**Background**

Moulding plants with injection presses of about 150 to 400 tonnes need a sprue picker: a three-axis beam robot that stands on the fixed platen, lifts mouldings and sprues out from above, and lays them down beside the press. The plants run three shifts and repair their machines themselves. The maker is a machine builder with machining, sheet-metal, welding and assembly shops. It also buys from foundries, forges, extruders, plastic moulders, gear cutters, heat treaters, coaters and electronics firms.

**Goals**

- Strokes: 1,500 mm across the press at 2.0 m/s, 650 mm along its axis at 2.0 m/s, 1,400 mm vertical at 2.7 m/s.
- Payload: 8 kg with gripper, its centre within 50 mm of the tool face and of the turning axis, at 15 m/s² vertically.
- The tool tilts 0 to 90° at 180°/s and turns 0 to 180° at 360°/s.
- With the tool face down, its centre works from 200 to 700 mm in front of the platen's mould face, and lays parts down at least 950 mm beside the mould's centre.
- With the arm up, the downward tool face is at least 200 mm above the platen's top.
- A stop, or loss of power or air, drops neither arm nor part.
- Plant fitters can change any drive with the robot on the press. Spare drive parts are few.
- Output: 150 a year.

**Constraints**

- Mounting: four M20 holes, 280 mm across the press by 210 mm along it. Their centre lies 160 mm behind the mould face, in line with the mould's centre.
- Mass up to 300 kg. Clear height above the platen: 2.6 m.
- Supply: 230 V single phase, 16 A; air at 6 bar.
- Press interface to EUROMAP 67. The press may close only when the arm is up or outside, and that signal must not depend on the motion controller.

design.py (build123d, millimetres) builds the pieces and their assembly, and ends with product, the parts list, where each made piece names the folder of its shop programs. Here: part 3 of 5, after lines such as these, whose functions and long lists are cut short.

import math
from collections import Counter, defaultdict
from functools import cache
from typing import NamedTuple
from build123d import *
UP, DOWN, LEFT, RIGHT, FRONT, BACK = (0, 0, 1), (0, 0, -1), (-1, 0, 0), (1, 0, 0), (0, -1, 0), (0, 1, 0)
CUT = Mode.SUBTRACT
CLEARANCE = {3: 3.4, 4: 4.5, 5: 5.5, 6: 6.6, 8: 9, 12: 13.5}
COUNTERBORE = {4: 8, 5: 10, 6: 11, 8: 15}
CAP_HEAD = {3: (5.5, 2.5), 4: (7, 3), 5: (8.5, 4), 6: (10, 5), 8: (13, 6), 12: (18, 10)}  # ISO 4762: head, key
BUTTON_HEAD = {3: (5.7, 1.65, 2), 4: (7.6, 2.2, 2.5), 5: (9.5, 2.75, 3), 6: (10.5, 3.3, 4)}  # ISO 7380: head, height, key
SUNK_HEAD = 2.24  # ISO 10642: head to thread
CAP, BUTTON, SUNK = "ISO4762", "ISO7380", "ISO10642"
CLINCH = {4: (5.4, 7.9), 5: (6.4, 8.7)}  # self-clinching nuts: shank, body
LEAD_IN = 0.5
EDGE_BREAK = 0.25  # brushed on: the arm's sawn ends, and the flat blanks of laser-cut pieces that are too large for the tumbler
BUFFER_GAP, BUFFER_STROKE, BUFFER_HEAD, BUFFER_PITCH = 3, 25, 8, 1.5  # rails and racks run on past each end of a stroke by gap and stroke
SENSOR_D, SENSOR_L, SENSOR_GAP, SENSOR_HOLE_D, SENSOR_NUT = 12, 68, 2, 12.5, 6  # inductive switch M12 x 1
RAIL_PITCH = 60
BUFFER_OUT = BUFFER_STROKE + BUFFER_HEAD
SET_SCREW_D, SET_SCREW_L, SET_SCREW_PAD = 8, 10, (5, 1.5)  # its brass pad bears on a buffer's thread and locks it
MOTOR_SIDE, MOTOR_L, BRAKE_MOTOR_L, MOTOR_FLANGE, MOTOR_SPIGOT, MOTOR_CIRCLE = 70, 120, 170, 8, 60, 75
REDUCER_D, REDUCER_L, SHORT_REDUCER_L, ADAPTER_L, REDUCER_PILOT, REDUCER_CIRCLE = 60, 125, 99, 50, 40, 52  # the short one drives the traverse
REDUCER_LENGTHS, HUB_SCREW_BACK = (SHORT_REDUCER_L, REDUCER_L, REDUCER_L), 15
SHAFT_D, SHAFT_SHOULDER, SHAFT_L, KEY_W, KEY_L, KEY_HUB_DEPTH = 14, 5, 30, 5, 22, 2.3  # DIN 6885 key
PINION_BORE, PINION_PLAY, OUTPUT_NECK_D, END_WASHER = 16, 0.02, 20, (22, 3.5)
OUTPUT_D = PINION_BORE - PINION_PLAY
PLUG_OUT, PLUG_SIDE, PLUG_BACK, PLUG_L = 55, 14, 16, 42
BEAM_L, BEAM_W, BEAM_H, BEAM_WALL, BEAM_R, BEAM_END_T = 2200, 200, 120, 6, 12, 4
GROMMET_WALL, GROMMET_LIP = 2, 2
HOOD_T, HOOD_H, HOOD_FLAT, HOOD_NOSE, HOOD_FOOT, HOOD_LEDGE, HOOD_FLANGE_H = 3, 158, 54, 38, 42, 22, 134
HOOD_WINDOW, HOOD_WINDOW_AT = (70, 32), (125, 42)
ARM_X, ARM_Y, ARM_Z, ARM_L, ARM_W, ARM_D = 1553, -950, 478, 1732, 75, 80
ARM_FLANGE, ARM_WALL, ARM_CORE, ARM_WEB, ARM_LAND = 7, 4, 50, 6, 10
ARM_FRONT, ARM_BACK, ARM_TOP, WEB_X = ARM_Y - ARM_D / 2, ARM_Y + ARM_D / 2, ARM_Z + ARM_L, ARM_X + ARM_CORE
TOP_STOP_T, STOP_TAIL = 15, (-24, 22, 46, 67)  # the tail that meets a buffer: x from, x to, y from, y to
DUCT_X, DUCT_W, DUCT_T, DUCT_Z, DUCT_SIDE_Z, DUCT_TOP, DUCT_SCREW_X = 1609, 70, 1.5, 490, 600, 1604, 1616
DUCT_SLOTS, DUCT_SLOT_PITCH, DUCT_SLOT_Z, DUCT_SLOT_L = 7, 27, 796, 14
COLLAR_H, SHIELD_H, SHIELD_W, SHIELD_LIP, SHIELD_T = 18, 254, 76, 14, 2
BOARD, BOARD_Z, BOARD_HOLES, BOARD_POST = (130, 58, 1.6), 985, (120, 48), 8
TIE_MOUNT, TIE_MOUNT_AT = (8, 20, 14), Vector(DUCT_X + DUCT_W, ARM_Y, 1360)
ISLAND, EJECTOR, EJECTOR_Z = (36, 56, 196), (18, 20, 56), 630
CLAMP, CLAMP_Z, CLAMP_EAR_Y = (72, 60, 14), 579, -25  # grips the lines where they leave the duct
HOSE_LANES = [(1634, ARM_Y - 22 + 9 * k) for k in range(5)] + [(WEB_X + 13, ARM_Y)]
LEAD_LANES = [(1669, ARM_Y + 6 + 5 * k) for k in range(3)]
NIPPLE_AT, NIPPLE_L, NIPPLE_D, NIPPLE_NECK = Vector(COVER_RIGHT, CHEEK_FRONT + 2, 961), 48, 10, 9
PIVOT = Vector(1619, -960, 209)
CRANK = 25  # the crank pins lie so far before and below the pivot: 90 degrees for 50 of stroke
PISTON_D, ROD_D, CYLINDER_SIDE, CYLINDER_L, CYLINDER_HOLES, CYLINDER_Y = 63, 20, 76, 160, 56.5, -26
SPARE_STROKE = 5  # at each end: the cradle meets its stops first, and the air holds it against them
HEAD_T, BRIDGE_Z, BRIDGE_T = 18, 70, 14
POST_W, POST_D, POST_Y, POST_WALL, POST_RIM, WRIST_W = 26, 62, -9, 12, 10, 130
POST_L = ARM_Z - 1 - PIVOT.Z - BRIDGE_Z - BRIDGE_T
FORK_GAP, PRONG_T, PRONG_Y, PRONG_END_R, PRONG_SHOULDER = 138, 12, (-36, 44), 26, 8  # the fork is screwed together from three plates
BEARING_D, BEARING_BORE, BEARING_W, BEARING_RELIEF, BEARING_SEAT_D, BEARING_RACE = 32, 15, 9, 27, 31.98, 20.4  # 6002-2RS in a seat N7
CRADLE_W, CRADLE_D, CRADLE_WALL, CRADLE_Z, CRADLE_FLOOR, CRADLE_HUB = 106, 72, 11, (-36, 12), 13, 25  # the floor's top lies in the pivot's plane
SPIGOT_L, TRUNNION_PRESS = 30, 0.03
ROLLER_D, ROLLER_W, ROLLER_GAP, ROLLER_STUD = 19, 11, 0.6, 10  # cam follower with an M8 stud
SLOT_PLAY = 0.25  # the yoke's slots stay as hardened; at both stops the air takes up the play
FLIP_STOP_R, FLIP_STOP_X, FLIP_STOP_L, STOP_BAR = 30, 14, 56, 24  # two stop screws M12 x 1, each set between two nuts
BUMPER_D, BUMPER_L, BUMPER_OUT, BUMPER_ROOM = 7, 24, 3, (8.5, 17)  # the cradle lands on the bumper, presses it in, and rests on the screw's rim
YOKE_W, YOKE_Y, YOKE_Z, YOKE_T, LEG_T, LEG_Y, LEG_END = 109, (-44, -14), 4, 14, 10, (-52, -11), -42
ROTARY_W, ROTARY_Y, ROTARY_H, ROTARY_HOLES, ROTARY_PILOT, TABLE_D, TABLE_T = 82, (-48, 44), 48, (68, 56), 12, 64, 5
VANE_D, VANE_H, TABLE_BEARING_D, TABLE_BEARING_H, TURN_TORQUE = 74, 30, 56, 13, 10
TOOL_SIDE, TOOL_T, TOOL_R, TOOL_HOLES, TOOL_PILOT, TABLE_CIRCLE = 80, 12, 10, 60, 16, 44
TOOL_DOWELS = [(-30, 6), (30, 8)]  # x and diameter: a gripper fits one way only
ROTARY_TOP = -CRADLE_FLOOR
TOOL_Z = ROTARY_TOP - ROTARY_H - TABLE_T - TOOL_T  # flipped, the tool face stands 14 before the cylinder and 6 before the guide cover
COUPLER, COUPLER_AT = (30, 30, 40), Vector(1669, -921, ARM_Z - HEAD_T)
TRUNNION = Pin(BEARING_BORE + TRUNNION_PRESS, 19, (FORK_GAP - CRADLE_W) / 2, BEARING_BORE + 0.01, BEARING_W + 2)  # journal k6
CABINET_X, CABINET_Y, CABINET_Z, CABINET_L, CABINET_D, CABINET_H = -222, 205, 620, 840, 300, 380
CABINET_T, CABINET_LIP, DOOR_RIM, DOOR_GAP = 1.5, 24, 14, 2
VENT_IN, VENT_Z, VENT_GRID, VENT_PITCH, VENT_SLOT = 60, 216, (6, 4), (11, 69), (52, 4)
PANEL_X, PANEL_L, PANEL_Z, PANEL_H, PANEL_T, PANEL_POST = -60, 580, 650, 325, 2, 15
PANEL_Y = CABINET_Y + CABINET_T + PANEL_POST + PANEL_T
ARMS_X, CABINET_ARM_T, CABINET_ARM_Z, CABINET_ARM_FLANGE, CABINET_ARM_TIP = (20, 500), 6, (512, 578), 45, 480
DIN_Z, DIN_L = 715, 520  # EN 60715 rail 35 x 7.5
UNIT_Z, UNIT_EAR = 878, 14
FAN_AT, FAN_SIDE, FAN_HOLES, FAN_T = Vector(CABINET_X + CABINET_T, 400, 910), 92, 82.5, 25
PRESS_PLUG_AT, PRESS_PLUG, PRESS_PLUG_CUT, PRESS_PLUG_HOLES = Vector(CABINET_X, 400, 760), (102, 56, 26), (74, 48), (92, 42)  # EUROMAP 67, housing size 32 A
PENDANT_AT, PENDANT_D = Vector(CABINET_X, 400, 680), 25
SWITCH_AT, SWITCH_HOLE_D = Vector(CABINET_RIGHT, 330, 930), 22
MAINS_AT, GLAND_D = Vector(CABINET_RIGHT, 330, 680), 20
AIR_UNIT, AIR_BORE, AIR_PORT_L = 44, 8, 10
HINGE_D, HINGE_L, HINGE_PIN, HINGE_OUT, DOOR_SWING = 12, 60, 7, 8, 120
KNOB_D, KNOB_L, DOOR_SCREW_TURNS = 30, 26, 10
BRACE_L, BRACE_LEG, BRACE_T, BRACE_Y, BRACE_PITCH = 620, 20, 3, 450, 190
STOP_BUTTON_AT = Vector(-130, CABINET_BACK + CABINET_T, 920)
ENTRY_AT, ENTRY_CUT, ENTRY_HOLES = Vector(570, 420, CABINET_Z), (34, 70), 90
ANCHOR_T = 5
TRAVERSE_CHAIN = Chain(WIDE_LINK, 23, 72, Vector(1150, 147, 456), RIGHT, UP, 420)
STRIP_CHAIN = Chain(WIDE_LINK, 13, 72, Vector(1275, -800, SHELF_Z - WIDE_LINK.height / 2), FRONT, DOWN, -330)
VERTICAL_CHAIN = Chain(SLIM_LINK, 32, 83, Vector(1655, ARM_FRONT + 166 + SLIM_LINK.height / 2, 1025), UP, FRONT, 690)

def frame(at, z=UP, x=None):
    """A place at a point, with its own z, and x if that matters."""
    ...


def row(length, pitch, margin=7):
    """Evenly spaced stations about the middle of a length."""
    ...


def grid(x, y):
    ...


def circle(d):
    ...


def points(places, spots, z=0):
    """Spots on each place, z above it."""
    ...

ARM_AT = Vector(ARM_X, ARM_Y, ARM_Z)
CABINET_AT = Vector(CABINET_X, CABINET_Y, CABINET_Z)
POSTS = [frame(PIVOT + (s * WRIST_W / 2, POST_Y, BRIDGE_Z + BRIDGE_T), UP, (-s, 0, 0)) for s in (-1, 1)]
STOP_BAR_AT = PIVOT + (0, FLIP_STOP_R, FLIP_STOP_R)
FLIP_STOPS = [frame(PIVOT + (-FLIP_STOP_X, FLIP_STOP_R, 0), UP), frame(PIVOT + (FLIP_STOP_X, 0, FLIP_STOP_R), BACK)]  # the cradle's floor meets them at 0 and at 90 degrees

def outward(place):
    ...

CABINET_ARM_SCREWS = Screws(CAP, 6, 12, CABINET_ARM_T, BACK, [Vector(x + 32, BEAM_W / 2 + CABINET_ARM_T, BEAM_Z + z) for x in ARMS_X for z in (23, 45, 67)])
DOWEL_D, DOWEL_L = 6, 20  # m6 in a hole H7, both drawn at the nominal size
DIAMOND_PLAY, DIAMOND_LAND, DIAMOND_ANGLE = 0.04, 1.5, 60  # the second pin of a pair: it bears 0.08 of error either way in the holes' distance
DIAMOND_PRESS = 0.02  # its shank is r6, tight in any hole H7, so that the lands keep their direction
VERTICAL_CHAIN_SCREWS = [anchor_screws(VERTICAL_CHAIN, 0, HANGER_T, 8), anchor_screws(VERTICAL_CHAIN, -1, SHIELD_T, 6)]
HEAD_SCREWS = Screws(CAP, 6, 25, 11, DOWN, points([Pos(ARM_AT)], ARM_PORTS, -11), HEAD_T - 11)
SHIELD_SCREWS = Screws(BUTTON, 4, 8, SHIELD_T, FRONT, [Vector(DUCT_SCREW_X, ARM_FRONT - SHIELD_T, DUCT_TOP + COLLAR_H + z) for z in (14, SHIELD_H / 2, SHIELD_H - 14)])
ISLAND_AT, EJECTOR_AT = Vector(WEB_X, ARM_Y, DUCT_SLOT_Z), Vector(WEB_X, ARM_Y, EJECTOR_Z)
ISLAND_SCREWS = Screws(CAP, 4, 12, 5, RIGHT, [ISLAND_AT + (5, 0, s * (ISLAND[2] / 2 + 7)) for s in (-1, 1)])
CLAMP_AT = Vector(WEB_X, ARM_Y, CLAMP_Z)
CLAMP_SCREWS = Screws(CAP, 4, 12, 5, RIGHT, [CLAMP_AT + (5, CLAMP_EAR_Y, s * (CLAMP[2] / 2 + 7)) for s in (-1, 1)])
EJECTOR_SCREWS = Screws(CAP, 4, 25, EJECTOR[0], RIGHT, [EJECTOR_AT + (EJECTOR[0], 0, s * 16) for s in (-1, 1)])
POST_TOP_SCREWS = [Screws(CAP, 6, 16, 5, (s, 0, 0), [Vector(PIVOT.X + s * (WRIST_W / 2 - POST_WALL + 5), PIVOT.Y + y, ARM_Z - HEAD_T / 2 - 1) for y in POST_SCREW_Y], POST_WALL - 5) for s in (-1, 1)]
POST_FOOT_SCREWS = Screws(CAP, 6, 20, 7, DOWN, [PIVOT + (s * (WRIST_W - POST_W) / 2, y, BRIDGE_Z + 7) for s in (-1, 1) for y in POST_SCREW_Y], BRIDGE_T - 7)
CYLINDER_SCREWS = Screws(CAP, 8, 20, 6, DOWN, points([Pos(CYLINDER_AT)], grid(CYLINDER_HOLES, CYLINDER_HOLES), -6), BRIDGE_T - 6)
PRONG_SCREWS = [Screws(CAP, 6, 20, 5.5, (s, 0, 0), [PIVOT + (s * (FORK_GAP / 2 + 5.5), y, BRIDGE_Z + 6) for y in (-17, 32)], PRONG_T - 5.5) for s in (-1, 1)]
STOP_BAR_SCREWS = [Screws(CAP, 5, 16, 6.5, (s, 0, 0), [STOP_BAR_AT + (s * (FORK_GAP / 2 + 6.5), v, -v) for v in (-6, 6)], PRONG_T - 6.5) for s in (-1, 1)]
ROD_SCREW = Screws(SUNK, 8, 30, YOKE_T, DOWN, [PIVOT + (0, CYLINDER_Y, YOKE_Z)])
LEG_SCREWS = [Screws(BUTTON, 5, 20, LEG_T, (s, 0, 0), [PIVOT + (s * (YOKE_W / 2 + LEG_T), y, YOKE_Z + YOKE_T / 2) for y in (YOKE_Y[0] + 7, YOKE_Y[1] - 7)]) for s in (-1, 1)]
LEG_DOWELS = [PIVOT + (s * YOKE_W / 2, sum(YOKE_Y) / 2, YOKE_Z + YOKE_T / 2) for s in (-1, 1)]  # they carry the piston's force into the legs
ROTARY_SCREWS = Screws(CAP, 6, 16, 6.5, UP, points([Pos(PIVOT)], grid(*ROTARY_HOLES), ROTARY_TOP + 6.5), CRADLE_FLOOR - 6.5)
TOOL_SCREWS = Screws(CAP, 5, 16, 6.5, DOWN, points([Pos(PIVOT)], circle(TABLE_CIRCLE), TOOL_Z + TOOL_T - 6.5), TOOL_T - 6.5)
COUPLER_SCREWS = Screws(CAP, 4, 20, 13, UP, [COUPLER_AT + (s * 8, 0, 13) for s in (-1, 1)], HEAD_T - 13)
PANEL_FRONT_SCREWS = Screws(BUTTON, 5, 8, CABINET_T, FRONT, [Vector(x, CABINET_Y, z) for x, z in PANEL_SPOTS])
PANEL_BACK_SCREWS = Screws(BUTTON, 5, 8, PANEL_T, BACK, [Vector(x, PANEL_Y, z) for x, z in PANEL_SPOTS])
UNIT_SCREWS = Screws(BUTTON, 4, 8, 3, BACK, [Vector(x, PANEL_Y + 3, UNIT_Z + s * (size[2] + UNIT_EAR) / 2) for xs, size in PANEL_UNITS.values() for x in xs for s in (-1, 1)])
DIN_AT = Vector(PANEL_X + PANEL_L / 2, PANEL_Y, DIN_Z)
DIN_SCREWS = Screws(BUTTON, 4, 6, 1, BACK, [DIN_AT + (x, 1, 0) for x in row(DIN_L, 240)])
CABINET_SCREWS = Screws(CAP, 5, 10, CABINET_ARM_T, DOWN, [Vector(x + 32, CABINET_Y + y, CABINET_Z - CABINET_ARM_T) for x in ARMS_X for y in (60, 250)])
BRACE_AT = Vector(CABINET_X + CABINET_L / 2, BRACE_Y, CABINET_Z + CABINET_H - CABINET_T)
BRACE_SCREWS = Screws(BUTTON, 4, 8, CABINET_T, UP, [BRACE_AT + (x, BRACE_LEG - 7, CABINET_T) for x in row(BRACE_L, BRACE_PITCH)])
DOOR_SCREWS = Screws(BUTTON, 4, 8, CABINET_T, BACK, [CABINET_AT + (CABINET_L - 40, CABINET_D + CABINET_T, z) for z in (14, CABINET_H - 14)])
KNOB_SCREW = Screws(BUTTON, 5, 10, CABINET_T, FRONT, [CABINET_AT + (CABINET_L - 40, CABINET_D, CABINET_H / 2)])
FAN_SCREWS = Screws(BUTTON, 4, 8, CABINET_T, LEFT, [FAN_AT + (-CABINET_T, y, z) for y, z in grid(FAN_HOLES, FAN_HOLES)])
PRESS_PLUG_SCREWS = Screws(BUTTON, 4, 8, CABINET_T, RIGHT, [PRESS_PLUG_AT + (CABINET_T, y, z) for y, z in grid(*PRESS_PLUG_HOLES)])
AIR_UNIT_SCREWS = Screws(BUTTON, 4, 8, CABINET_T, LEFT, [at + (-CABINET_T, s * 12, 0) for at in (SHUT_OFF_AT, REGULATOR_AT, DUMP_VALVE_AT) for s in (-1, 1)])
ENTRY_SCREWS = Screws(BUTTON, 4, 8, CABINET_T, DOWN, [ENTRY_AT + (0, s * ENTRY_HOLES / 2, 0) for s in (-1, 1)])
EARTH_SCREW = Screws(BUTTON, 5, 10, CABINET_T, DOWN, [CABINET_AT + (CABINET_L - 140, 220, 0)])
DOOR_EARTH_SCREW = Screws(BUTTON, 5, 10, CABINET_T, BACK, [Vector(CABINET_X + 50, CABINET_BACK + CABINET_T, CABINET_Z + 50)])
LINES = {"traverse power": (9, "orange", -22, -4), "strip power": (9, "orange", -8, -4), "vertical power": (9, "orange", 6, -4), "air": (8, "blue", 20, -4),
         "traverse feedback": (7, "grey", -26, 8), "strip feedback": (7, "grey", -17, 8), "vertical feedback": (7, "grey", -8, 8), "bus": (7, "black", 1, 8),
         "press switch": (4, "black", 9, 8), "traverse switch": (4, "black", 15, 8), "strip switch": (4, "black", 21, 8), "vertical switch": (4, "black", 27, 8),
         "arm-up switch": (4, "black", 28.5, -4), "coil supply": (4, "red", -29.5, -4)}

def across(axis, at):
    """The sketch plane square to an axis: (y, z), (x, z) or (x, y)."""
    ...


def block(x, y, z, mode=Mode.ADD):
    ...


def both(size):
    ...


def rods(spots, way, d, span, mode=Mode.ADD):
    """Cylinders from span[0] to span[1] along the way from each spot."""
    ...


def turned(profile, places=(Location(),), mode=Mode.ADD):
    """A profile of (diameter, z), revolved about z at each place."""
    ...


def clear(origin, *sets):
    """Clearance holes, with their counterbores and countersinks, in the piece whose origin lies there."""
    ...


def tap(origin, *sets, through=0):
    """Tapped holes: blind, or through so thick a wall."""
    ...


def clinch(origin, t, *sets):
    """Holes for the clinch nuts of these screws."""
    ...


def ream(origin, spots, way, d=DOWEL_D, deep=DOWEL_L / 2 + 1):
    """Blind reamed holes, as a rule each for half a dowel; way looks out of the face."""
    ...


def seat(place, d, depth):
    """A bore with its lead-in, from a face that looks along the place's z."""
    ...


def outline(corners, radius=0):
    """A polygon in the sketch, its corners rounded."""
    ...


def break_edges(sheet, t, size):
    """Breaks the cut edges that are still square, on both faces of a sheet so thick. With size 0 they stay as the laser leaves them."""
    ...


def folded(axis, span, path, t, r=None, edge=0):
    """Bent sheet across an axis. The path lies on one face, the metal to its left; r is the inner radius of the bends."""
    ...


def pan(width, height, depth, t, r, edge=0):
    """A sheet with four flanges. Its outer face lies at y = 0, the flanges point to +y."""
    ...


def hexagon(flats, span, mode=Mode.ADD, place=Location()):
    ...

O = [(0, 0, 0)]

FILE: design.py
SHIELD_AT = Vector(DUCT_X, ARM_FRONT - SHIELD_T, DUCT_TOP + COLLAR_H)


def make_chain_shield():
    with BuildPart() as shield:
        folded("z", (0, SHIELD_H), [(0, 0), (SHIELD_W, 0), (SHIELD_W, SHIELD_LIP)], SHIELD_T)
        clear(SHIELD_AT, SHIELD_SCREWS, VERTICAL_CHAIN_SCREWS[1])
    return shield.part

def make_valve_board():
    with BuildPart() as board:
        with BuildSketch():
            Rectangle(*BOARD[:2])
            with GridLocations(*BOARD_HOLES, 2, 2):
                Circle(3.2 / 2, mode=CUT)
        extrude(amount=BOARD[2])
    return board.part


# ================================================================ made pieces: wrist
def make_wrist_head():
    left, right, near, far = STOP_TAIL
    x0, x1 = [PIVOT.X - ARM_X + s * (WRIST_W / 2 - POST_WALL) for s in (-1, 1)]
    y0, y1 = [PIVOT.Y - ARM_Y + POST_Y + s * POST_D / 2 for s in (-1, 1)]
    tab, back = COUPLER_AT.X - ARM_X - COUPLER[0] / 2, COUPLER_AT.Y - ARM_Y + COUPLER[1] / 2
    with BuildPart() as head:
        with BuildSketch():
            outline([(x0, y0), (x1, y0), (x1, y1 + 3), (x1 + POST_WALL, y1 + 15), (x1 + POST_WALL, back), (tab, back), (tab, y1), (ARM_CORE + 2, y1),
                     (ARM_CORE + 2, near), (right, far), (left, far), (left, near), (2, near), (2, y1 + 16), (x0, y1 + 3)], 7)
        extrude(amount=-HEAD_T)
        clear(ARM_AT, HEAD_SCREWS, COUPLER_SCREWS)
        tap(ARM_AT, *POST_TOP_SCREWS)
    return head.part


def make_wrist_post():
    """Its outer face lies at x = 0."""
    step = POST_L + 1 - HEAD_T
    with BuildPart() as post:
        block((0, POST_W), both(POST_D), (0, POST_L))
        block((POST_WALL, POST_W), both(POST_D), (step, POST_L), CUT)
        with BuildSketch(across("x", POST_W)):
            with Locations((0, step / 2 + POST_RIM)):
                RectangleRounded(POST_D - 2 * POST_RIM, step - 4 * POST_RIM, 9)
        extrude(amount=POST_RIM / 2 - POST_W, mode=CUT)
        clear(POSTS[0], POST_TOP_SCREWS[0])
        tap(POSTS[0], POST_FOOT_SCREWS)
    return post.part


BRIDGE_AT = PIVOT + (0, 0, BRIDGE_Z)


def make_fork_bridge():
    with BuildPart() as bridge:
        block(both(FORK_GAP), (CYLINDER_Y - CYLINDER_SIDE / 2, PRONG_Y[1]), (0, BRIDGE_T))
        fillet(bridge.edges().filter_by(Axis.Z).group_by(Axis.Y)[0], 4)
        seat(frame((0, CYLINDER_Y, BRIDGE_T)), ROD_D + 10, BRIDGE_T)  # the cylinder's pilot
        clear(BRIDGE_AT, POST_FOOT_SCREWS, CYLINDER_SCREWS)
        tap(BRIDGE_AT, *PRONG_SCREWS)
    return bridge.part


PRONG_AT = PIVOT + (FORK_GAP / 2, 0, 0)


def make_right_prong():
    (front, back), top = PRONG_Y, BRIDGE_Z + BRIDGE_T
    with BuildPart() as prong:
        with BuildSketch(Plane.YZ) as side:
            outline([(front, top), (front, -PRONG_END_R), (back, -PRONG_END_R), (back, top)])
            fillet(side.vertices().group_by(Axis.Y)[0], PRONG_END_R)
        extrude(amount=PRONG_T)
        fillet(prong.edges().filter_by(Axis.Y).group_by(Axis.Z)[-1].sort_by(Axis.X)[-1], PRONG_SHOULDER)
        seat(frame((0, 0, 0), LEFT), BEARING_SEAT_D, BEARING_W)
        rods(O, RIGHT, BEARING_RELIEF, (0, PRONG_T), CUT)
        clear(PRONG_AT, PRONG_SCREWS[1], STOP_BAR_SCREWS[1])
    return prong.part


def make_left_prong():
    with BuildPart() as prong:
        add(mirror(make_right_prong(), Plane.YZ, mode=Mode.PRIVATE))
    return prong.part


def make_stop_bar():
    with BuildPart() as bar:
        block(both(FORK_GAP), both(STOP_BAR), both(STOP_BAR))
        for stop in FLIP_STOPS:
            rods([stop.position - STOP_BAR_AT], outward(stop), SENSOR_HOLE_D, (0, FLIP_STOP_L), CUT)
        tap(STOP_BAR_AT, *STOP_BAR_SCREWS)
    return bar.part


def make_cradle():
    """A hub for the trunnions lies across its floor; the rotary unit hangs under that, between two walls."""
    with BuildPart() as cradle:
        block(both(CRADLE_W), both(CRADLE_D), (CRADLE_Z[0], 0))
        block(both(CRADLE_W), both(CRADLE_HUB), (0, CRADLE_Z[1]))
        block(both(CRADLE_W - 2 * CRADLE_WALL), both(CRADLE_D), (CRADLE_Z[0], ROTARY_TOP), CUT)
        seat(frame((0, 0, ROTARY_TOP), DOWN), ROTARY_PILOT, CRADLE_FLOOR + CRADLE_Z[1])
        for s in (-1, 1):
            seat(frame((s * CRADLE_W / 2, 0, 0), (s, 0, 0)), BEARING_BORE, CRADLE_W - LEAD_IN)  # one bore right through, H7
            rods([(s * CRADLE_W / 2, -CRANK, -CRANK)], (-s, 0, 0), 8, (0, CRADLE_WALL), CUT)  # M8 for the crank pin
        clear(PIVOT, ROTARY_SCREWS)
    return cradle.part


def make_trunnion():
    """The spigot that is pressed into the cradle lies below z = 0."""
    pin = TRUNNION
    end = pin.collar_l + pin.journal_l
    with BuildPart() as part:
        turned([(0, -SPIGOT_L), (pin.spigot - 2 * LEAD_IN, -SPIGOT_L), (pin.spigot, LEAD_IN - SPIGOT_L), (pin.spigot, 0), (pin.collar, 0), (pin.collar, pin.collar_l),
                (pin.journal, pin.collar_l), (pin.journal, end - LEAD_IN), (pin.journal - 2 * LEAD_IN, end), (0, end)])
    return part.part


def make_crosshead():
    with BuildPart() as bar:
        block(both(YOKE_W), [y - CYLINDER_Y for y in YOKE_Y], (0, YOKE_T))
        clear(ROD_SCREW.seats[0], ROD_SCREW)
        tap(ROD_SCREW.seats[0], *LEG_SCREWS)
        for spot, way in zip(LEG_DOWELS, (LEFT, RIGHT)):
            ream(ROD_SCREW.seats[0], [spot], way)
    return bar.part


LEG_AT = PIVOT + (YOKE_W / 2, 0, 0)


def make_yoke_leg():
    swing = CRANK * (math.sqrt(2) - 1)  # how far the roller wanders in its slot
    (front, back), top = LEG_Y, YOKE_Z + YOKE_T
    with BuildPart() as leg:
        with BuildSketch(Plane.YZ):
            outline([(front, LEG_END), (back, LEG_END), (back, top), (YOKE_Y[0] - 1, top), (front, -CRANK + ROLLER_D)], 3)
            with Locations((-CRANK - swing / 2, -CRANK)):
                SlotCenterToCenter(swing + 1, ROLLER_D + SLOT_PLAY, mode=CUT)
        extrude(amount=LEG_T)
        clear(LEG_AT, LEG_SCREWS[1])
        rods([LEG_DOWELS[1] - LEG_AT], RIGHT, DOWEL_D, (0, LEG_T), CUT)
    return leg.part


TOOL_AT = PIVOT + (0, 0, TOOL_Z)


def make_tool_plate():
    with BuildPart() as plate:
        with BuildSketch():
            RectangleRounded(TOOL_SIDE, TOOL_SIDE, TOOL_R)
            with GridLocations(TOOL_HOLES, TOOL_HOLES, 2, 2):  # four M6 and two dowels for the gripper
                Circle(6 / 2, mode=CUT)
            for x, d in TOOL_DOWELS:
                with Locations((x, 0)):
                    Circle(d / 2, mode=CUT)
        extrude(amount=TOOL_T)
        seat(frame((0, 0, TOOL_T)), TOOL_PILOT, TOOL_T)
        clear(TOOL_AT, TOOL_SCREWS)
    return plate.part


# ================================================================ made pieces: cabinet
def make_cabinet_body(edge=EDGE_BREAK):
    d, h = CABINET_D, CABINET_H
    with BuildPart() as body:
        folded("x", (0, CABINET_L), [(d, h - CABINET_LIP), (d, h), (0, h), (0, 0), (d, 0), (d, CABINET_LIP)], CABINET_T)
        with BuildSketch(Plane.XZ):
            with Locations((VENT_IN, VENT_Z), (CABINET_L - VENT_IN, VENT_Z)), GridLocations(*VENT_PITCH, *VENT_GRID):
                SlotOverall(*VENT_SLOT, rotation=90)
        extrude(amount=-CABINET_T, mode=CUT)
        with BuildSketch():
            with Locations(ENTRY_AT - CABINET_AT):
                RectangleRounded(*ENTRY_CUT, 4)
        extrude(amount=CABINET_T, mode=CUT)
        break_edges(body, CABINET_T, edge)
        clear(CABINET_AT, PANEL_FRONT_SCREWS, ENTRY_SCREWS, EARTH_SCREW, BRACE_SCREWS)
        clinch(CABINET_AT, CABINET_T, CABINET_SCREWS, DOOR_SCREWS)
    return body.part


def make_roof_brace(edge=EDGE_BREAK):
    with BuildPart() as brace:
        folded("x", both(BRACE_L), [(BRACE_LEG, 0), (0, 0), (0, -BRACE_LEG)], BRACE_T, edge=edge)
        tap(BRACE_AT, BRACE_SCREWS, through=BRACE_T)
    return brace.part


def cabinet_end():
    with BuildSketch(Plane.YZ) as sheet:
        with Locations((CABINET_D / 2, CABINET_H / 2)):
            RectangleRounded(CABINET_D - 2 * CABINET_T, CABINET_H - 2 * CABINET_T, CABINET_T)
    return sheet.sketch


def make_cabinet_left_end(edge=EDGE_BREAK):
    fan, plug = FAN_AT - CABINET_AT, PRESS_PLUG_AT - CABINET_AT
    with BuildPart() as end:
        extrude(cabinet_end(), amount=CABINET_T)
        with BuildSketch(Plane.YZ):
            with Locations((fan.Y, fan.Z)), GridLocations(0, 8, 1, 9):
                SlotOverall(68, 5)
            with Locations((plug.Y, plug.Z)):
                RectangleRounded(*PRESS_PLUG_CUT, 3)
        extrude(amount=CABINET_T, mode=CUT)
        break_edges(end, CABINET_T, edge)
        rods([PENDANT_AT - CABINET_AT], RIGHT, PENDANT_D + 0.4, (0, CABINET_T), CUT)
        clear(CABINET_AT, FAN_SCREWS, PRESS_PLUG_SCREWS)
    return end.part


RIGHT_END_AT = CABINET_AT + (CABINET_L - CABINET_T, 0, 0)


def make_cabinet_right_end(edge=EDGE_BREAK):
    with BuildPart() as end:
        extrude(cabinet_end(), amount=CABINET_T)
        break_edges(end, CABINET_T, edge)
        rods([SWITCH_AT - RIGHT_END_AT], LEFT, SWITCH_HOLE_D + 0.4, (0, CABINET_T), CUT)
        rods([MAINS_AT - RIGHT_END_AT], LEFT, GLAND_D + 0.4, (0, CABINET_T), CUT)
        clear(RIGHT_END_AT, AIR_UNIT_SCREWS)
    return end.part


DOOR = frame(CABINET_AT + (CABINET_L / 2, CABINET_D + CABINET_T, CABINET_H / 2), UP, LEFT)


def make_cabinet_door(edge=EDGE_BREAK):
    rim = 2 * (DOOR_GAP + CABINET_T)
    with BuildPart() as door:
        pan(CABINET_L + rim, CABINET_H + rim, DOOR_RIM, CABINET_T, CABINET_T, edge)
        clear(DOOR, DOOR_SCREWS, KNOB_SCREW, DOOR_EARTH_SCREW)
        rods([(DOOR.inverse() * Pos(STOP_BUTTON_AT)).position], BACK, SWITCH_HOLE_D + 0.4, (0, CABINET_T), CUT)
    return door.part


PANEL_AT = Vector(PANEL_X, PANEL_Y, PANEL_Z)


def make_mounting_panel(edge=EDGE_BREAK):
    with BuildPart() as panel:
        with BuildSketch(Plane.XZ):
            RectangleRounded(PANEL_L, PANEL_H, 4, align=Align.MIN)
        extrude(amount=PANEL_T)
        break_edges(panel, PANEL_T, edge)
        clear(PANEL_AT, PANEL_BACK_SCREWS)
        clinch(PANEL_AT, PANEL_T, UNIT_SCREWS, DIN_SCREWS)
    return panel.part


CABINET_ARMS = [Vector(x, BEAM_W / 2, CABINET_Z) for x in ARMS_X]


def make_cabinet_arm(edge=EDGE_BREAK):
    t, ease, (low, high) = CABINET_ARM_T, 2 * CABINET_ARM_T + 1, [z - CABINET_Z for z in CABINET_ARM_Z]
    near, tip = CABINET_Y - BEAM_W / 2 + 10, CABINET_ARM_TIP - BEAM_W / 2
    with BuildPart() as arm:
        with BuildSketch(Plane.YZ):
            outline([(ease, low), (near + 40, low), (tip, -45), (tip, -ease), (near, -ease), (near - 25, high), (ease, high)])
        extrude(amount=t)
        break_edges(arm, t, edge)
        folded("z", (low, high), [(0, 2 * ease), (0, 0), (CABINET_ARM_FLANGE, 0)], t, t + 1, edge)
        folded("y", (near, tip), [(CABINET_ARM_FLANGE, 0), (0, 0), (0, -2 * ease)], t, t + 1, edge)
        clear(CABINET_ARMS[0], CABINET_ARM_SCREWS, CABINET_SCREWS)
    return arm.part


# ================================================================ bought pieces: fasteners and guides
@cache
def make_screw(kind, d, length):
    tip = [(0, -length), (0.8 * d, -length), (d, 0.1 * d - length)]
    with BuildPart() as screw:
        if kind == CAP:
            (head, key), top = CAP_HEAD[d], d
            turned([*tip, (d, 0), (head, 0), (head, 0.9 * d), (head - 0.2 * d, d), (0, d)])
        elif kind == BUTTON:
            head, top, key = BUTTON_HEAD[d]
            turned([*tip, (d, 0), (head, 0), (head, 0.15 * top), (0.9 * head, 0.4 * top), (1.3 * key, top), (0, top)])
        else:
            head, top, key = SUNK_HEAD * d, 0, CAP_HEAD[d][1] * 0.8
            turned([*tip, (d, (d - head) / 2), (head, 0), (0, 0)])
        hexagon(key, (top - 0.45 * d, top), CUT)
    return screw.part


def ring(bore, outside, width):
    with BuildPart() as part:
        turned([(bore, 0), (outside, 0), (outside, width), (bore, width)])
    return part.part


def nut(d, flats, height):
    with BuildPart() as part:
        hexagon(flats, (0, height))
        rods(O, UP, d, (0, height), CUT)
    return part.part


def dowel(d, length):
    with BuildPart() as pin:
        turned([(0, 0), (d - 1.2, 0), (d, 0.6), (d, length - 0.6), (d - 1.2, length), (0, length)])
    return pin.part


def make_diamond_pin():
    """Its round half is pressed in. The other half is relieved along x, and bears on two lands."""
    shank, head, half, slope = DOWEL_D + DIAMOND_PRESS, DOWEL_D - DIAMOND_PLAY, DOWEL_L / 2, math.tan(math.radians(DIAMOND_ANGLE / 2))
    x = (DIAMOND_LAND + math.sqrt(head ** 2 - DIAMOND_LAND ** 2) * slope) / 2
    with BuildPart() as pin:
        add(dowel(shank, DOWEL_L))
        with BuildSketch(Plane.XY.offset(half)):
            Circle(DOWEL_D)
            with BuildSketch(mode=CUT):
                outline([(x, 0), (0, x / slope), (-x, 0), (0, -x / slope)])
                Circle(head / 2, mode=Mode.INTERSECT)
        extrude(amount=half, mode=CUT)
    return pin.part


def clinch_nut(d):
    shank, body = CLINCH[d]
    with BuildPart() as part:
        turned([(d, -0.9), (shank, -0.9), (shank, 0), (body, 0), (body, 2), (d, 2)])
    return part.part


def standoff(d, flats, length, stud):
    """Tapped at the top, with a stud below; without a stud it is tapped through."""
    with BuildPart() as post:
        hexagon(flats, (0, length))
        if stud:
            rods(O, DOWN, d, (0, stud))
        rods(O, UP, d, (max(length - 10, 2) if stud else 0, length), CUT)
    return post.part


def make_buffer(buffer):
    """Its tip lies at z = 0, with the rod right out."""
    end = -BUFFER_OUT - buffer.body
    with BuildPart() as part:  # body and rod as one solid
        turned([(0, end), (buffer.d - 2, end), (buffer.d, end + 1), (buffer.d, -BUFFER_OUT), (buffer.rod, -BUFFER_OUT), (buffer.rod, -BUFFER_HEAD), (buffer.head, -BUFFER_HEAD), (buffer.head, 0), (0, 0)])
        hexagon(8, (end, end + 6), CUT)
    return part.part


def make_set_screw():
    """Its brass pad bears at z = 0."""
    pad, pad_h = SET_SCREW_PAD
    with BuildPart() as part:
        turned([(0, 0), (pad, 0), (pad, pad_h), (SET_SCREW_D, pad_h), (SET_SCREW_D, SET_SCREW_L), (0, SET_SCREW_L)])
        hexagon(SET_SCREW_D / 2, (SET_SCREW_L - 4, SET_SCREW_L), CUT)
    return part.part


def make_end_washer():
    """Its outer face lies at z = 0."""
    (d, t), hole, head = END_WASHER, CLEARANCE[5], SUNK_HEAD * 5
    with BuildPart() as washer:
        turned([(hole, -t), (d, -t), (d, 0), (head, 0), (hole, (hole - head) / 2)])
    return washer.part


def make_guard_nipple():
    with BuildPart() as nipple:  # DIN 71412 A
        turned([(0, -5.5), (6, -5.5), (6, 3), (4.5, 5.5), (6.5, 8), (4, 10.5), (0, 10.5)])
        hexagon(7, (0, 3))
    return nipple.part


def make_eye_bolt():
    with BuildPart() as eye:  # DIN 580 M12
        turned([(0, -20.5), (12, -20.5), (12, 0), (30, 0), (30, 4), (22, 10), (0, 10)])
        with Locations(frame((0, 0, 26), BACK)):
            Torus(21, 4.9)
    return eye.part


def make_grease_nipple():
    with BuildPart() as nipple:
        turned([(0, -NIPPLE_NECK), (NIPPLE_D, -NIPPLE_NECK), (NIPPLE_D, 0), (11, 0), (11, NIPPLE_L - 10), (5, NIPPLE_L - 8), (7, NIPPLE_L - 3), (4, NIPPLE_L), (0, NIPPLE_L)])
        hexagon(17, (0, 10))
    return nipple.part


def make_sensor():
    with BuildPart() as sensor:
        turned([(0, 0), (SENSOR_D, 0), (SENSOR_D, SENSOR_L - 8), (9, SENSOR_L - 8), (7, SENSOR_L), (0, SENSOR_L)])
    return sensor.part


def rail_section(guide, play=0):
    w, n, h = guide.width / 2 + play, guide.waist / 2 + play, guide.height
    half = [(w, 0), (w, 0.45 * h), (n, 0.58 * h), (n, 0.68 * h), (w, 0.8 * h), (w, 0.95 * h + play), (w - 0.05 * h, h + play)]
    with BuildSketch(Plane.YZ) as section:
        outline(half + [(-y, z) for y, z in half[::-1]])
    return section.sketch


def rail(guide, length):
    with BuildPart() as bar:
        extrude(rail_section(guide), amount=length / 2, both=True)
        with Locations(*[(x, 0, guide.height) for x in row(length, RAIL_PITCH)]):
            CounterBoreHole(guide.hole / 2, guide.head / 2, guide.sink, guide.height)
    return bar.part


def block_nipple(guide):
    return 2 * guide.screw - 2


def ball_block(guide):
    length, width = guide.block
    with BuildPart() as carriage:
        block(both(guide.steel), both(width), (guide.gap, guide.top))
        block(both(length), both(width - 1), (guide.gap, guide.top - 1))  # end caps with wipers
        extrude(rail_section(guide, 0.05), amount=length, both=True, mode=CUT)
        rods([(x, y, guide.top) for x, y in grid(*guide.holes)], DOWN, guide.screw, (0, guide.deep), CUT)
        rods([(length / 2, 0, guide.top - guide.screw - 1)], RIGHT, guide.screw + 1, (0, block_nipple(guide)))  # grease nipple
    return carriage.part


def chain_link(link, anchor=False):
    """Its eyes lie at x = 0 and its pins one pitch on; an end link has a thick floor with two M4 inserts."""
    pitch, height, y, wall, middle = link.pitch, link.height, link.width / 2, link.wall, (link.pitch - link.bar) / 2
    with BuildPart() as part:
        for s in (-1, 1):
            outer, inner = (s * y, s * (y - wall)), (s * (y - wall - 0.2), s * (y - 2 * wall - 0.2))
            rods(O, BACK, height, outer)
            block((0, middle), outer, both(height))
            rods([(pitch, 0, 0)], BACK, height, inner)
            block((middle, pitch), inner, both(height))
            block((middle, pitch - middle), (outer[0], inner[1]), both(height))
            rods([(pitch, 0, 0)], BACK, height / 4, (outer[0], inner[0]))
            rods(O, BACK, height / 4 + 0.2, outer, CUT)
            block((pitch / 2 - 1.5 * link.bar, pitch / 2 + 1.5 * link.bar), both(2 * abs(inner[1])), (s * height / 2, s * (height / 2 - wall)))
        if anchor:
            block((pitch / 2 - 6, pitch / 2 + 6), both(2 * abs(inner[1])), (-height / 2, ANCHOR_T - height / 2))
            rods([(pitch / 2, s * link.width / 4, -height / 2) for s in (-1, 1)], UP, 4, (0, ANCHOR_T), CUT)
    return part.part


# ================================================================ bought pieces: servo motor and reducer
STATOR_D, ROTOR_D, STATOR_Z, MOTOR_BORE = 56, 30, (20, 72), 17


def motor_case(length):
    """The flange's face lies at z = 0. The power and feedback plugs stand on the +x side and look toward the flange."""
    flute = MOTOR_SIDE / 2 - 14
    with BuildPart() as case:
        with BuildSketch():
            RectangleRounded(MOTOR_SIDE, MOTOR_SIDE, 5)
        extrude(amount=length)
        with BuildSketch(Plane.XY.offset(MOTOR_FLANGE)):
            with GridLocations(2 * flute + 30, 2 * flute + 30, 2, 2):
                RectangleRounded(30, 30, 6)
        extrude(amount=length, mode=CUT)
        rods(O, DOWN, MOTOR_SPIGOT - 0.04, (0, 2.5))
        plugs = [(0, s * PLUG_SIDE, length - PLUG_BACK) for s in (-1, 1)]
        rods(plugs, RIGHT, 14, (MOTOR_SIDE / 2 - 1, PLUG_OUT))
        rods([(PLUG_OUT, y, z + 10) for _, y, z in plugs], DOWN, 22, (0, PLUG_L))
        bore = MOTOR_BORE + 0.06
        turned([(0, -3), (bore, -3), (bore, 12), (STATOR_D, 12), (STATOR_D, 80), (bore, 80), (bore, 88), (STATOR_D, 88), (STATOR_D, length - 4), (0, length - 4)], mode=CUT)
        rods(points([Location()], circle(MOTOR_CIRCLE)), UP, CLEARANCE[5], (0, MOTOR_FLANGE), CUT)
    return case.part


def motor_rotor(length):
    with BuildPart() as rotor:
        turned([(0, -SHAFT_L), (SHAFT_D, -SHAFT_L), (SHAFT_D, -3), (MOTOR_BORE, -3), (MOTOR_BORE, 12.05), (22, 12.05), (22, STATOR_Z[0]), (ROTOR_D, STATOR_Z[0]),
                (ROTOR_D, STATOR_Z[1]), (22, STATOR_Z[1]), (22, 79.95), (MOTOR_BORE, 79.95), (MOTOR_BORE, length - 8), (0, length - 8)])
    return rotor.part


def make_motor_stator():
    low, high = STATOR_Z
    with BuildPart() as stator:
        turned([(36, low - 6), (50, low - 6), (50, low), (STATOR_D, low), (STATOR_D, high), (50, high), (50, high + 6), (36, high + 6), (36, high), (ROTOR_D + 1, high), (ROTOR_D + 1, low), (36, low)])
    return stator.part


HUB_BACK = (SHAFT_L + 4, 5)  # the clamping hub's ends, from the motor's flange


def reducer_case(top):
    """The output face lies at z = 0, the motor's flange at the top."""
    with BuildPart() as case:
        rods(O, DOWN, REDUCER_PILOT - 0.03, (0, 3))
        rods(O, UP, REDUCER_D, (0, top - ADAPTER_L))
        with BuildSketch(Plane.XY.offset(top - ADAPTER_L)):
            RectangleRounded(MOTOR_SIDE + 4, MOTOR_SIDE + 4, 7)
        extrude(amount=ADAPTER_L)
        turned([(0, -3), (OUTPUT_NECK_D + 0.06, -3), (OUTPUT_NECK_D + 0.06, 22), (50, 22), (50, 60), (20.06, 60), (20.06, top - HUB_BACK[0] - 0.05), (46, top - HUB_BACK[0] - 0.05), (46, top - 3),
                (MOTOR_SPIGOT, top - 3), (MOTOR_SPIGOT, top), (0, top)], mode=CUT)
        rods(points([Location()], circle(REDUCER_CIRCLE)), UP, 5, (0, 12), CUT)
        rods(points([Location()], circle(MOTOR_CIRCLE), top), DOWN, 5, (0, 12), CUT)
        rods([(12, 0, top - HUB_SCREW_BACK)], BACK, 10, (0, MOTOR_SIDE), CUT)  # the key reaches the hub's screw here
    return case.part


KEY_Z = -SHAFT_SHOULDER - 3 - KEY_L / 2


def make_parallel_key():
    with BuildPart() as key:
        with BuildSketch(across("x", PINION_BORE / 2 - 3)):
            with Locations((0, KEY_Z)):
                SlotOverall(KEY_L, KEY_W, rotation=90)
        extrude(amount=KEY_W)
    return key.part


def make_reducer_output():
    end = -SHAFT_SHOULDER - SHAFT_L
    with BuildPart() as shaft:  # with the planet carrier
        turned([(5, end), (OUTPUT_D - 1, end), (OUTPUT_D, end + 0.5), (OUTPUT_D, -SHAFT_SHOULDER), (OUTPUT_NECK_D, -SHAFT_SHOULDER), (OUTPUT_NECK_D, 22.05), (49, 22.05), (49, 59.95),
                (12.4, 59.95), (12.4, 36), (0, 36), (0, end + 12.5), (5, end + 12.5)])
        add(make_parallel_key(), mode=CUT)
    return shaft.part


def reducer_input(top):
    low, high = [top - back for back in HUB_BACK]
    with BuildPart() as sun:  # with its slit clamping hub
        turned([(0, 38), (12, 38), (12, 60), (20, 60), (20, low), (38, low), (38, high), (SHAFT_D, high), (SHAFT_D, low + 3), (0, low + 3)])
        block((0, 20), both(1.5), (low + 6, high), CUT)
        rods([(12, 0, top - HUB_SCREW_BACK)], BACK, 4, (-20, 0), CUT)
        rods([(12, 0, top - HUB_SCREW_BACK)], BACK, CLEARANCE[4], (0, 5), CUT)
        rods([(12, 0, top - HUB_SCREW_BACK)], BACK, COUNTERBORE[4], (5, 20), CUT)
    return sun.part


# ================================================================ bought pieces: air
PISTON_Z, PISTON_L, GROOVE_X, ROD_THREAD = 42, 30, 22, 19
FLIP_PORTS = [(-3, 137), (6, 17)]  # x and z on the cylinder's back
# End cushions brake the flip: a spigot on the piston shuts the cap's outlet, and the trapped air leaves past a needle
CUSHION_D, CUSHION_L, CUSHION_SEAL, CUSHION_POCKET, PORT_BORE = 26, 20, 4, (32, 22), 4
NEEDLE_D, NEEDLE_L, NEEDLE_TIP, NEEDLE_X, NEEDLE_IN, BYPASS_D, BYPASS_Y = 6, 12, (1, 6), -14, 10, 2, 23  # set from behind
CYLINDER_CAPS = [(PISTON_Z - SPARE_STROKE, -1), (PISTON_Z + PISTON_L + 2 * CRANK + SPARE_STROKE, 1)]  # z of each cap's inner face, and the side that the cap lies on
NEEDLES = [Vector(NEEDLE_X, CYLINDER_SIDE / 2, z + s * NEEDLE_IN) for z, s in CYLINDER_CAPS]
TURN_PORTS, ELBOW_OUT, ELBOW_Z, ELBOW_TOP = (-20, -8, 28), 7, -40, -26  # x of the two air ports and the switches' lead, whose elbows look up
BOW_CREST = (50, 140, 92)  # their lines' bow leans to the right, and passes the apron, the riser's foot and the platen's edge


def make_flip_cylinder():
    side, (pocket, deep) = CYLINDER_SIDE / 2, CUSHION_POCKET
    with BuildPart() as barrel:
        with BuildSketch():
            RectangleRounded(CYLINDER_SIDE, CYLINDER_SIDE, 5)
        extrude(amount=CYLINDER_L)
        for x in (-GROOVE_X, GROOVE_X):  # switch grooves
            for y in (-side, side):
                block((x - 2.5, x + 2.5), (y - 4, y + 4), (12, CYLINDER_L - 14), CUT)
        rods(O, DOWN, ROD_D + 9.96, (0, 3))
        rods(O, UP, ROD_D + 0.06, (-3, PISTON_Z), CUT)
        rods(O, UP, PISTON_D + 0.06, [z for z, _ in CYLINDER_CAPS], CUT)
        for z, s in CYLINDER_CAPS:
            rods(O, UP, CUSHION_D + 0.06, (z, z + s * CUSHION_SEAL), CUT)  # the cushion's lip seal, which lets air in for the way back
            rods(O, UP, pocket, (z + s * CUSHION_SEAL, z + s * deep), CUT)
            rods([(NEEDLE_X, BYPASS_Y, z)], UP, BYPASS_D, (0, s * NEEDLE_IN), CUT)
        rods(NEEDLES, FRONT, NEEDLE_D, (0, side - BYPASS_Y + BYPASS_D), CUT)
        rods(NEEDLES, FRONT, BYPASS_D, (0, side), CUT)
        rods([(x, side, z) for x, z in FLIP_PORTS], BACK, 12, (0, 6))  # exhaust flow restrictors with pilot check valves
        rods([(x, 0, z) for x, z in FLIP_PORTS], BACK, PORT_BORE, (0, CYLINDER_SIDE), CUT)
        rods(points([Location()], grid(CYLINDER_HOLES, CYLINDER_HOLES)), UP, 8, (0, 17), CUT)
    return barrel.part

def make_flip_piston():
    end = YOKE_Z + YOKE_T - BRIDGE_Z - BRIDGE_T
    with BuildPart() as piston:
        turned([(8, end), (ROD_D, end), (ROD_D, PISTON_Z), (PISTON_D, PISTON_Z), (PISTON_D, PISTON_Z + PISTON_L), (0, PISTON_Z + PISTON_L), (0, end + ROD_THREAD), (8, end + ROD_THREAD)])
        rods(O, UP, CUSHION_D, (PISTON_Z - CUSHION_L, PISTON_Z + PISTON_L + CUSHION_L))
    return piston.part


def make_cushion_needle():
    """Its head lies at z = 0, flush with the cylinder."""
    tip, taper = NEEDLE_TIP
    with BuildPart() as needle:
        turned([(0, 0), (NEEDLE_D, 0), (NEEDLE_D, -NEEDLE_L), (BYPASS_D, -NEEDLE_L), (tip, -NEEDLE_L - taper), (0, -NEEDLE_L - taper)])
        hexagon(NEEDLE_D / 2, (-3, 0), CUT)
    return needle.part


def make_reed_switch():
    with BuildPart() as switch:
        block(both(5), (-4, 0), both(24))
    return switch.part


def make_crank_pin():
    """The stud of a cam follower; its shoulder lies at z = 0."""
    end = ROLLER_GAP + ROLLER_W
    with BuildPart() as stud:
        turned([(0, -ROLLER_STUD), (7, -ROLLER_STUD), (8, 0.5 - ROLLER_STUD), (8, 0), (14, 0), (14, 2), (10, 2), (10, end - 1.4), (14, end - 1.4), (14, end), (0, end)])
        hexagon(4, (end - 4, end), CUT)
    return stud.part


def make_crank_roller():
    end = ROLLER_GAP + ROLLER_W
    with BuildPart() as roller:  # with its needles
        turned([(14.2, ROLLER_GAP), (ROLLER_D, ROLLER_GAP), (ROLLER_D, end), (14.2, end), (14.2, end - 1.45), (10.04, end - 1.45), (10.04, 2.05), (14.2, 2.05)])
    return roller.part


def make_flip_stop():
    """Its rim lies at z = 0."""
    room, deep = BUMPER_ROOM
    with BuildPart() as stop:
        turned([(0, 0), (SENSOR_D - 1, 0), (SENSOR_D, 0.5), (SENSOR_D, FLIP_STOP_L), (0, FLIP_STOP_L)])
        rods(O, UP, BUMPER_D, (0, BUMPER_L - BUMPER_OUT), CUT)
        rods(O, UP, room, (0, deep), CUT)  # the bumper bulges into this
        hexagon(5, (FLIP_STOP_L - 4, FLIP_STOP_L), CUT)
    return stop.part


def stop_bumper(out):
    """It stands so far out of its stop screw's rim."""
    with BuildPart() as bumper:
        rods(O, UP, BUMPER_D, (-out, BUMPER_L - BUMPER_OUT))
    return bumper.part


def make_rotary_unit():
    low = ROTARY_TOP - ROTARY_H
    bearing, chamber = low + TABLE_BEARING_H, low + TABLE_BEARING_H + VANE_H
    with BuildPart() as unit:
        block(both(ROTARY_W), ROTARY_Y, (low, ROTARY_TOP))
        chamfer(unit.edges().filter_by(Axis.Z), 4)
        rods(O, UP, ROTARY_PILOT - 0.04, (ROTARY_TOP, ROTARY_TOP + 4))
        rods([(x, ROTARY_Y[1], ELBOW_Z) for x in TURN_PORTS], BACK, 8, (0, ELBOW_OUT))
        rods([(x, ROTARY_Y[1] + ELBOW_OUT, 0) for x in TURN_PORTS], UP, 10, (ELBOW_Z - 6, ELBOW_TOP))
        block((16, 19), (ROTARY_Y[0], ROTARY_Y[0] + 3), (low, ROTARY_TOP), CUT)  # switch groove
        turned([(0, low), (TABLE_BEARING_D + 0.06, low), (TABLE_BEARING_D + 0.06, bearing), (VANE_D, bearing), (VANE_D, chamber), (0, chamber)], mode=CUT)
        rods(points([Location()], grid(*ROTARY_HOLES), ROTARY_TOP), DOWN, 6, (0, 12), CUT)
    return unit.part


def make_rotary_table():
    face, low = TOOL_Z + TOOL_T, ROTARY_TOP - ROTARY_H
    bearing, chamber = low + TABLE_BEARING_H + 0.05, low + TABLE_BEARING_H + VANE_H - 0.1
    with BuildPart() as table:
        turned([(0, face - 4), (TOOL_PILOT - 0.03, face - 4), (TOOL_PILOT - 0.03, face), (TABLE_D, face), (TABLE_D, low - 0.05), (TABLE_BEARING_D, low - 0.05), (TABLE_BEARING_D, bearing),
                (VANE_D - 0.2, bearing), (VANE_D - 0.2, chamber), (0, chamber)])
        rods(points([Location()], circle(TABLE_CIRCLE), face), UP, 5, (0, 12), CUT)
    return table.part


def make_valve_island():
    height, width, length = ISLAND
    with BuildPart() as island:
        block((0, height), both(width), both(length))
        block((0, 5), both(20), both(length + 28))
        for k, z in enumerate(row(DUCT_SLOTS * DUCT_SLOT_PITCH, DUCT_SLOT_PITCH)):  # four valves and three blanking plates
            block((height, height + (22 if k < 4 else 3)), both(width), (z - 9, z + 9))
        clear(ISLAND_AT, ISLAND_SCREWS)
    return island.part


def make_vacuum_ejector():
    with BuildPart() as ejector:
        block((0, EJECTOR[0]), both(EJECTOR[1]), both(EJECTOR[2]))
        clear(EJECTOR_AT, EJECTOR_SCREWS)
    return ejector.part


def make_line_clamp():
    height, width, length = CLAMP
    with BuildPart() as clamp:
        block((0, height), both(width), both(length))
        block((0, 5), (-width / 2, CLAMP_EAR_Y + 5), both(length + 28))
        for d, lanes in ((6, HOSE_LANES), (4, LEAD_LANES)):
            rods([(x - WEB_X, y - ARM_Y, 0) for x, y in lanes], UP, d + 0.2, both(length), CUT)
        clear(CLAMP_AT, CLAMP_SCREWS)
    return clamp.part


def make_tie_mount():
    with BuildPart() as mount:
        block((-TIE_MOUNT[0], 0), both(TIE_MOUNT[1]), both(TIE_MOUNT[2]))
        rods(O, LEFT, 4, (0, TIE_MOUNT[0]), CUT)
    return mount.part


def make_grommet():
    """The sheet's outer face lies at y = 0."""
    with BuildPart() as grommet:
        for grow, (y0, y1) in ((0, (-HOOD_T, 0)), (GROMMET_LIP, (0, GROMMET_LIP)), (GROMMET_LIP, (-HOOD_T - GROMMET_LIP, -HOOD_T))):
            with BuildSketch(across("y", y0)):
                SlotOverall(*[size + 2 * grow for size in HOOD_WINDOW])
                SlotOverall(*[size - 2 * GROMMET_WALL for size in HOOD_WINDOW], mode=CUT)
            extrude(amount=y1 - y0, dir=BACK)
    return grommet.part


def make_tool_coupler():
    with BuildPart() as coupler:
        with BuildSketch():
            RectangleRounded(*COUPLER[:2], 6)
        extrude(amount=-COUPLER[2])
        rods([(s * 7, 0, -COUPLER[2]) for s in (-1, 1)], DOWN, 11, (0, 8))
        rods([(s * 7, 0, -COUPLER[2]) for s in (-1, 1)], DOWN, 6, (-8, 8), CUT)  # push-in ports for 6 mm hose
        rods([(s * 8, 0, 0) for s in (-1, 1)], DOWN, 4, (0, 10), CUT)
    return coupler.part


def air_unit():
    """The body that the three units of the air set share; they lie face to face along y."""
    with BuildPart() as body:
        block((0, AIR_UNIT), both(AIR_UNIT), both(AIR_UNIT))
        rods([(AIR_UNIT / 2, 0, 0)], BACK, AIR_BORE, both(AIR_UNIT), CUT)
        rods([(0, s * 12, 0) for s in (-1, 1)], RIGHT, 4, (0, 9), CUT)
    return body.part


def make_shut_off_valve():
    middle, face = (AIR_UNIT / 2, 0, 0), AIR_UNIT / 2
    with BuildPart() as valve:
        add(air_unit())
        rods([middle], UP, 30, (face, face + 10))
        block((0, AIR_UNIT), both(10), (face + 10, face + 26))  # handle, with a hole for a padlock
        rods([(8, 0, face + 18)], BACK, 8, both(10), CUT)
        rods([middle], FRONT, 19, (face, face + AIR_PORT_L))
        rods([middle], FRONT, 13.16, (face - 2, face + AIR_PORT_L), CUT)  # inlet G1/4
    return valve.part


def make_air_regulator():
    middle, face = Pos(AIR_UNIT / 2, 0, 0), AIR_UNIT / 2
    with BuildPart() as regulator:
        add(air_unit())
        turned([(0, -110), (14, -110), (34, -90), (34, -face), (0, -face)], [middle])  # bowl
        rods([middle.position], UP, 30, (face, 62))  # knob
        rods([(AIR_UNIT, 0, 0)], RIGHT, 36, (0, 16))  # gauge
    return regulator.part


def make_dump_valve():
    middle, face = (AIR_UNIT / 2, 0, 0), AIR_UNIT / 2
    with BuildPart() as valve:
        add(air_unit())
        block((7, AIR_UNIT - 7), both(22), (face, face + 40))  # coil
        rods([middle], DOWN, 20, (face, face + 36))  # silencer
        rods([middle], BACK, 19, (face, face + AIR_PORT_L))
        rods([middle], BACK, AIR_BORE, (face, face + AIR_PORT_L), CUT)
    return valve.part


# ================================================================ bought pieces: switchgear
def panel_unit(size):
    """A case with two ears, its back at y = 0."""
    width, depth, height = size
    with BuildPart() as unit:
        block(both(width), (0, depth), both(height))
        block(both(width / 2), (0, 3), both(height + 2 * UNIT_EAR))
        block((-width / 2 + 4, -width / 2 + 14), (depth, depth + 8), both(0.8 * height))  # plug-in terminals
        rods([(0, 0, s * (height + UNIT_EAR) / 2) for s in (-1, 1)], BACK, CLEARANCE[4], (0, 3), CUT)
    return unit.part


def make_din_rail():
    with BuildPart() as bar:
        block(both(DIN_L), (0, 7.5), both(27))
        block(both(DIN_L), (6.5, 7.5), both(35))
        block(both(DIN_L), (1, 7.5), both(25), CUT)
        clear(DIN_AT, DIN_SCREWS)
    return bar.part


def din_unit(size):
    """A case that latches behind the edges of the rail."""
    width, depth, height = size
    with BuildPart() as unit:
        block(both(width), (4.5, depth - 18), both(height))
        block(both(width), (depth - 18, depth), both(0.7 * height))
        block(both(width), (6.5, 7.5), both(35), CUT)
        block(both(width), (0, 6.5), both(33.6), CUT)
    return unit.part


def make_fan():
    with BuildPart() as fan:  # frame and rotor as one solid
        block((0, FAN_T), both(FAN_SIDE), both(FAN_SIDE))
        rods(O, RIGHT, FAN_SIDE - 4, (0, FAN_T), CUT)
        rods(O, RIGHT, 37, (2, FAN_T))
        block((FAN_T - 3, FAN_T), both(FAN_SIDE), both(5))
        with Locations(*[Pos(12, 0, 0) * Rot(a, 0, 0) * Pos(0, 30, 0) * Rot(0, 35, 0) for a in range(0, 360, 72)]):
            Box(1.5, 25, 18)
        rods([(0, y, z) for y, z in grid(FAN_HOLES, FAN_HOLES)], RIGHT, 4, (0, 10), CUT)
    return fan.part


def make_press_plug():
    length, width, height = PRESS_PLUG
    with BuildPart() as plug:
        block((-9, 0), both(length), both(width))
        block((-height, 12), both(PRESS_PLUG_CUT[0] - 4), both(PRESS_PLUG_CUT[1] - 4))
        block((-height, -12), both(PRESS_PLUG_CUT[0] - 10), both(PRESS_PLUG_CUT[1] - 10), CUT)
        rods([(0, y, z) for y, z in grid(*PRESS_PLUG_HOLES)], LEFT, 4, (0, 9), CUT)
    return plug.part


def panel_fitting(d, head, behind, bore=0):
    """A part with a threaded neck through the sheet; z = 0 is the sheet's outer face."""
    with BuildPart() as fitting:
        turned([(bore, -behind), (d, -behind), (d, 0), *head, (bore, head[-1][1])])
    return fitting.part


def hinge_half(side, reach):
    """side is 1 above the middle and -1 below it. Its tab reaches to what it is welded on; its dog meets the other half's at both ends of the swing."""
    dog, bore = 2, HINGE_PIN + 0.1
    with BuildPart() as half:
        rods(O, UP, HINGE_D, (side * dog, side * HINGE_L / 2))
        block((0, reach), (side, side * 7), (side * 2 * dog, side * (HINGE_L / 2 - dog)))
        with BuildSketch(Plane.XZ):
            outline([(bore / 2, -dog), (HINGE_D / 2, -dog), (HINGE_D / 2, dog), (bore / 2, dog)])
        revolve(axis=Axis((0, 0, 0), (0, 0, side)), revolution_arc=180 - DOOR_SWING / 2)
        rods(O, UP, *((bore, (-dog, 22), CUT) if side > 0 else (HINGE_PIN, (-dog, 20))))
    return half.part


def make_door_knob():
    with BuildPart() as knob:
        turned([(5, 0), (16, 0), (14, KNOB_L / 2), (KNOB_D, KNOB_L - 8), (KNOB_D, KNOB_L - 3), (KNOB_D - 8, KNOB_L), (0, KNOB_L), (0, 12), (5, 12)])
    return knob.part


def make_main_switch():
    with BuildPart() as switch:
        block(both(64), both(64), (0, 6))
        rods(O, UP, 46, (6, 16))
        block(both(12), both(50), (16, 32))
        rods(O, DOWN, SWITCH_HOLE_D, (0, 58))
    return switch.part


def make_cable_entry():
    with BuildPart() as entry:
        block(both(ENTRY_CUT[0] + 12), both(ENTRY_HOLES + 14), (0, 14))
        rods([(0, s * ENTRY_HOLES / 2, 0) for s in (-1, 1)], UP, 4, (0, 10), CUT)
        for name, (d, _, a, b) in LINES.items():
            rods([(b, a, 0)], UP, (4 if name == "air" else d) + 0.2, (0, 14), CUT)  # the dump valve's lead takes the place of the hose
    return entry.part


# ================================================================ cables and hoses
AXES = ("traverse", "strip", "vertical")
CHAINS = dict(zip(AXES, ((TRAVERSE_CHAIN, "frame", "carriage"), (STRIP_CHAIN, "strip carriage", "carriage"), (VERTICAL_CHAIN, "strip carriage", "arm"))))


def run(body, d, *corners):
    """Points along straight runs between the corners, with bends of four diameters where there is room."""
    corners = [Vector(corner) for corner in corners]
    ways = [(b - a).normalized() for a, b in zip(corners, corners[1:])]
    room = [(b - a).length * (0.95 if k in (0, len(ways) - 1) and len(ways) > 2 else 0.49) for k, (a, b) in enumerate(zip(corners, corners[1:]))]
    spots = [(corners[0], ways[0])]
    for k, (a, b) in enumerate(zip(ways, ways[1:])):
        back = min(max(4 * d * math.tan(math.radians(a.get_angle(b)) / 2), d), room[k], room[k + 1])
        spots += [(corners[k + 1] - a * back, a), (corners[k + 1] + b * back, b)]
    return [[body, tuple(spot), tuple(way)] for spot, way in [*spots, (corners[-1], ways[-1])]]
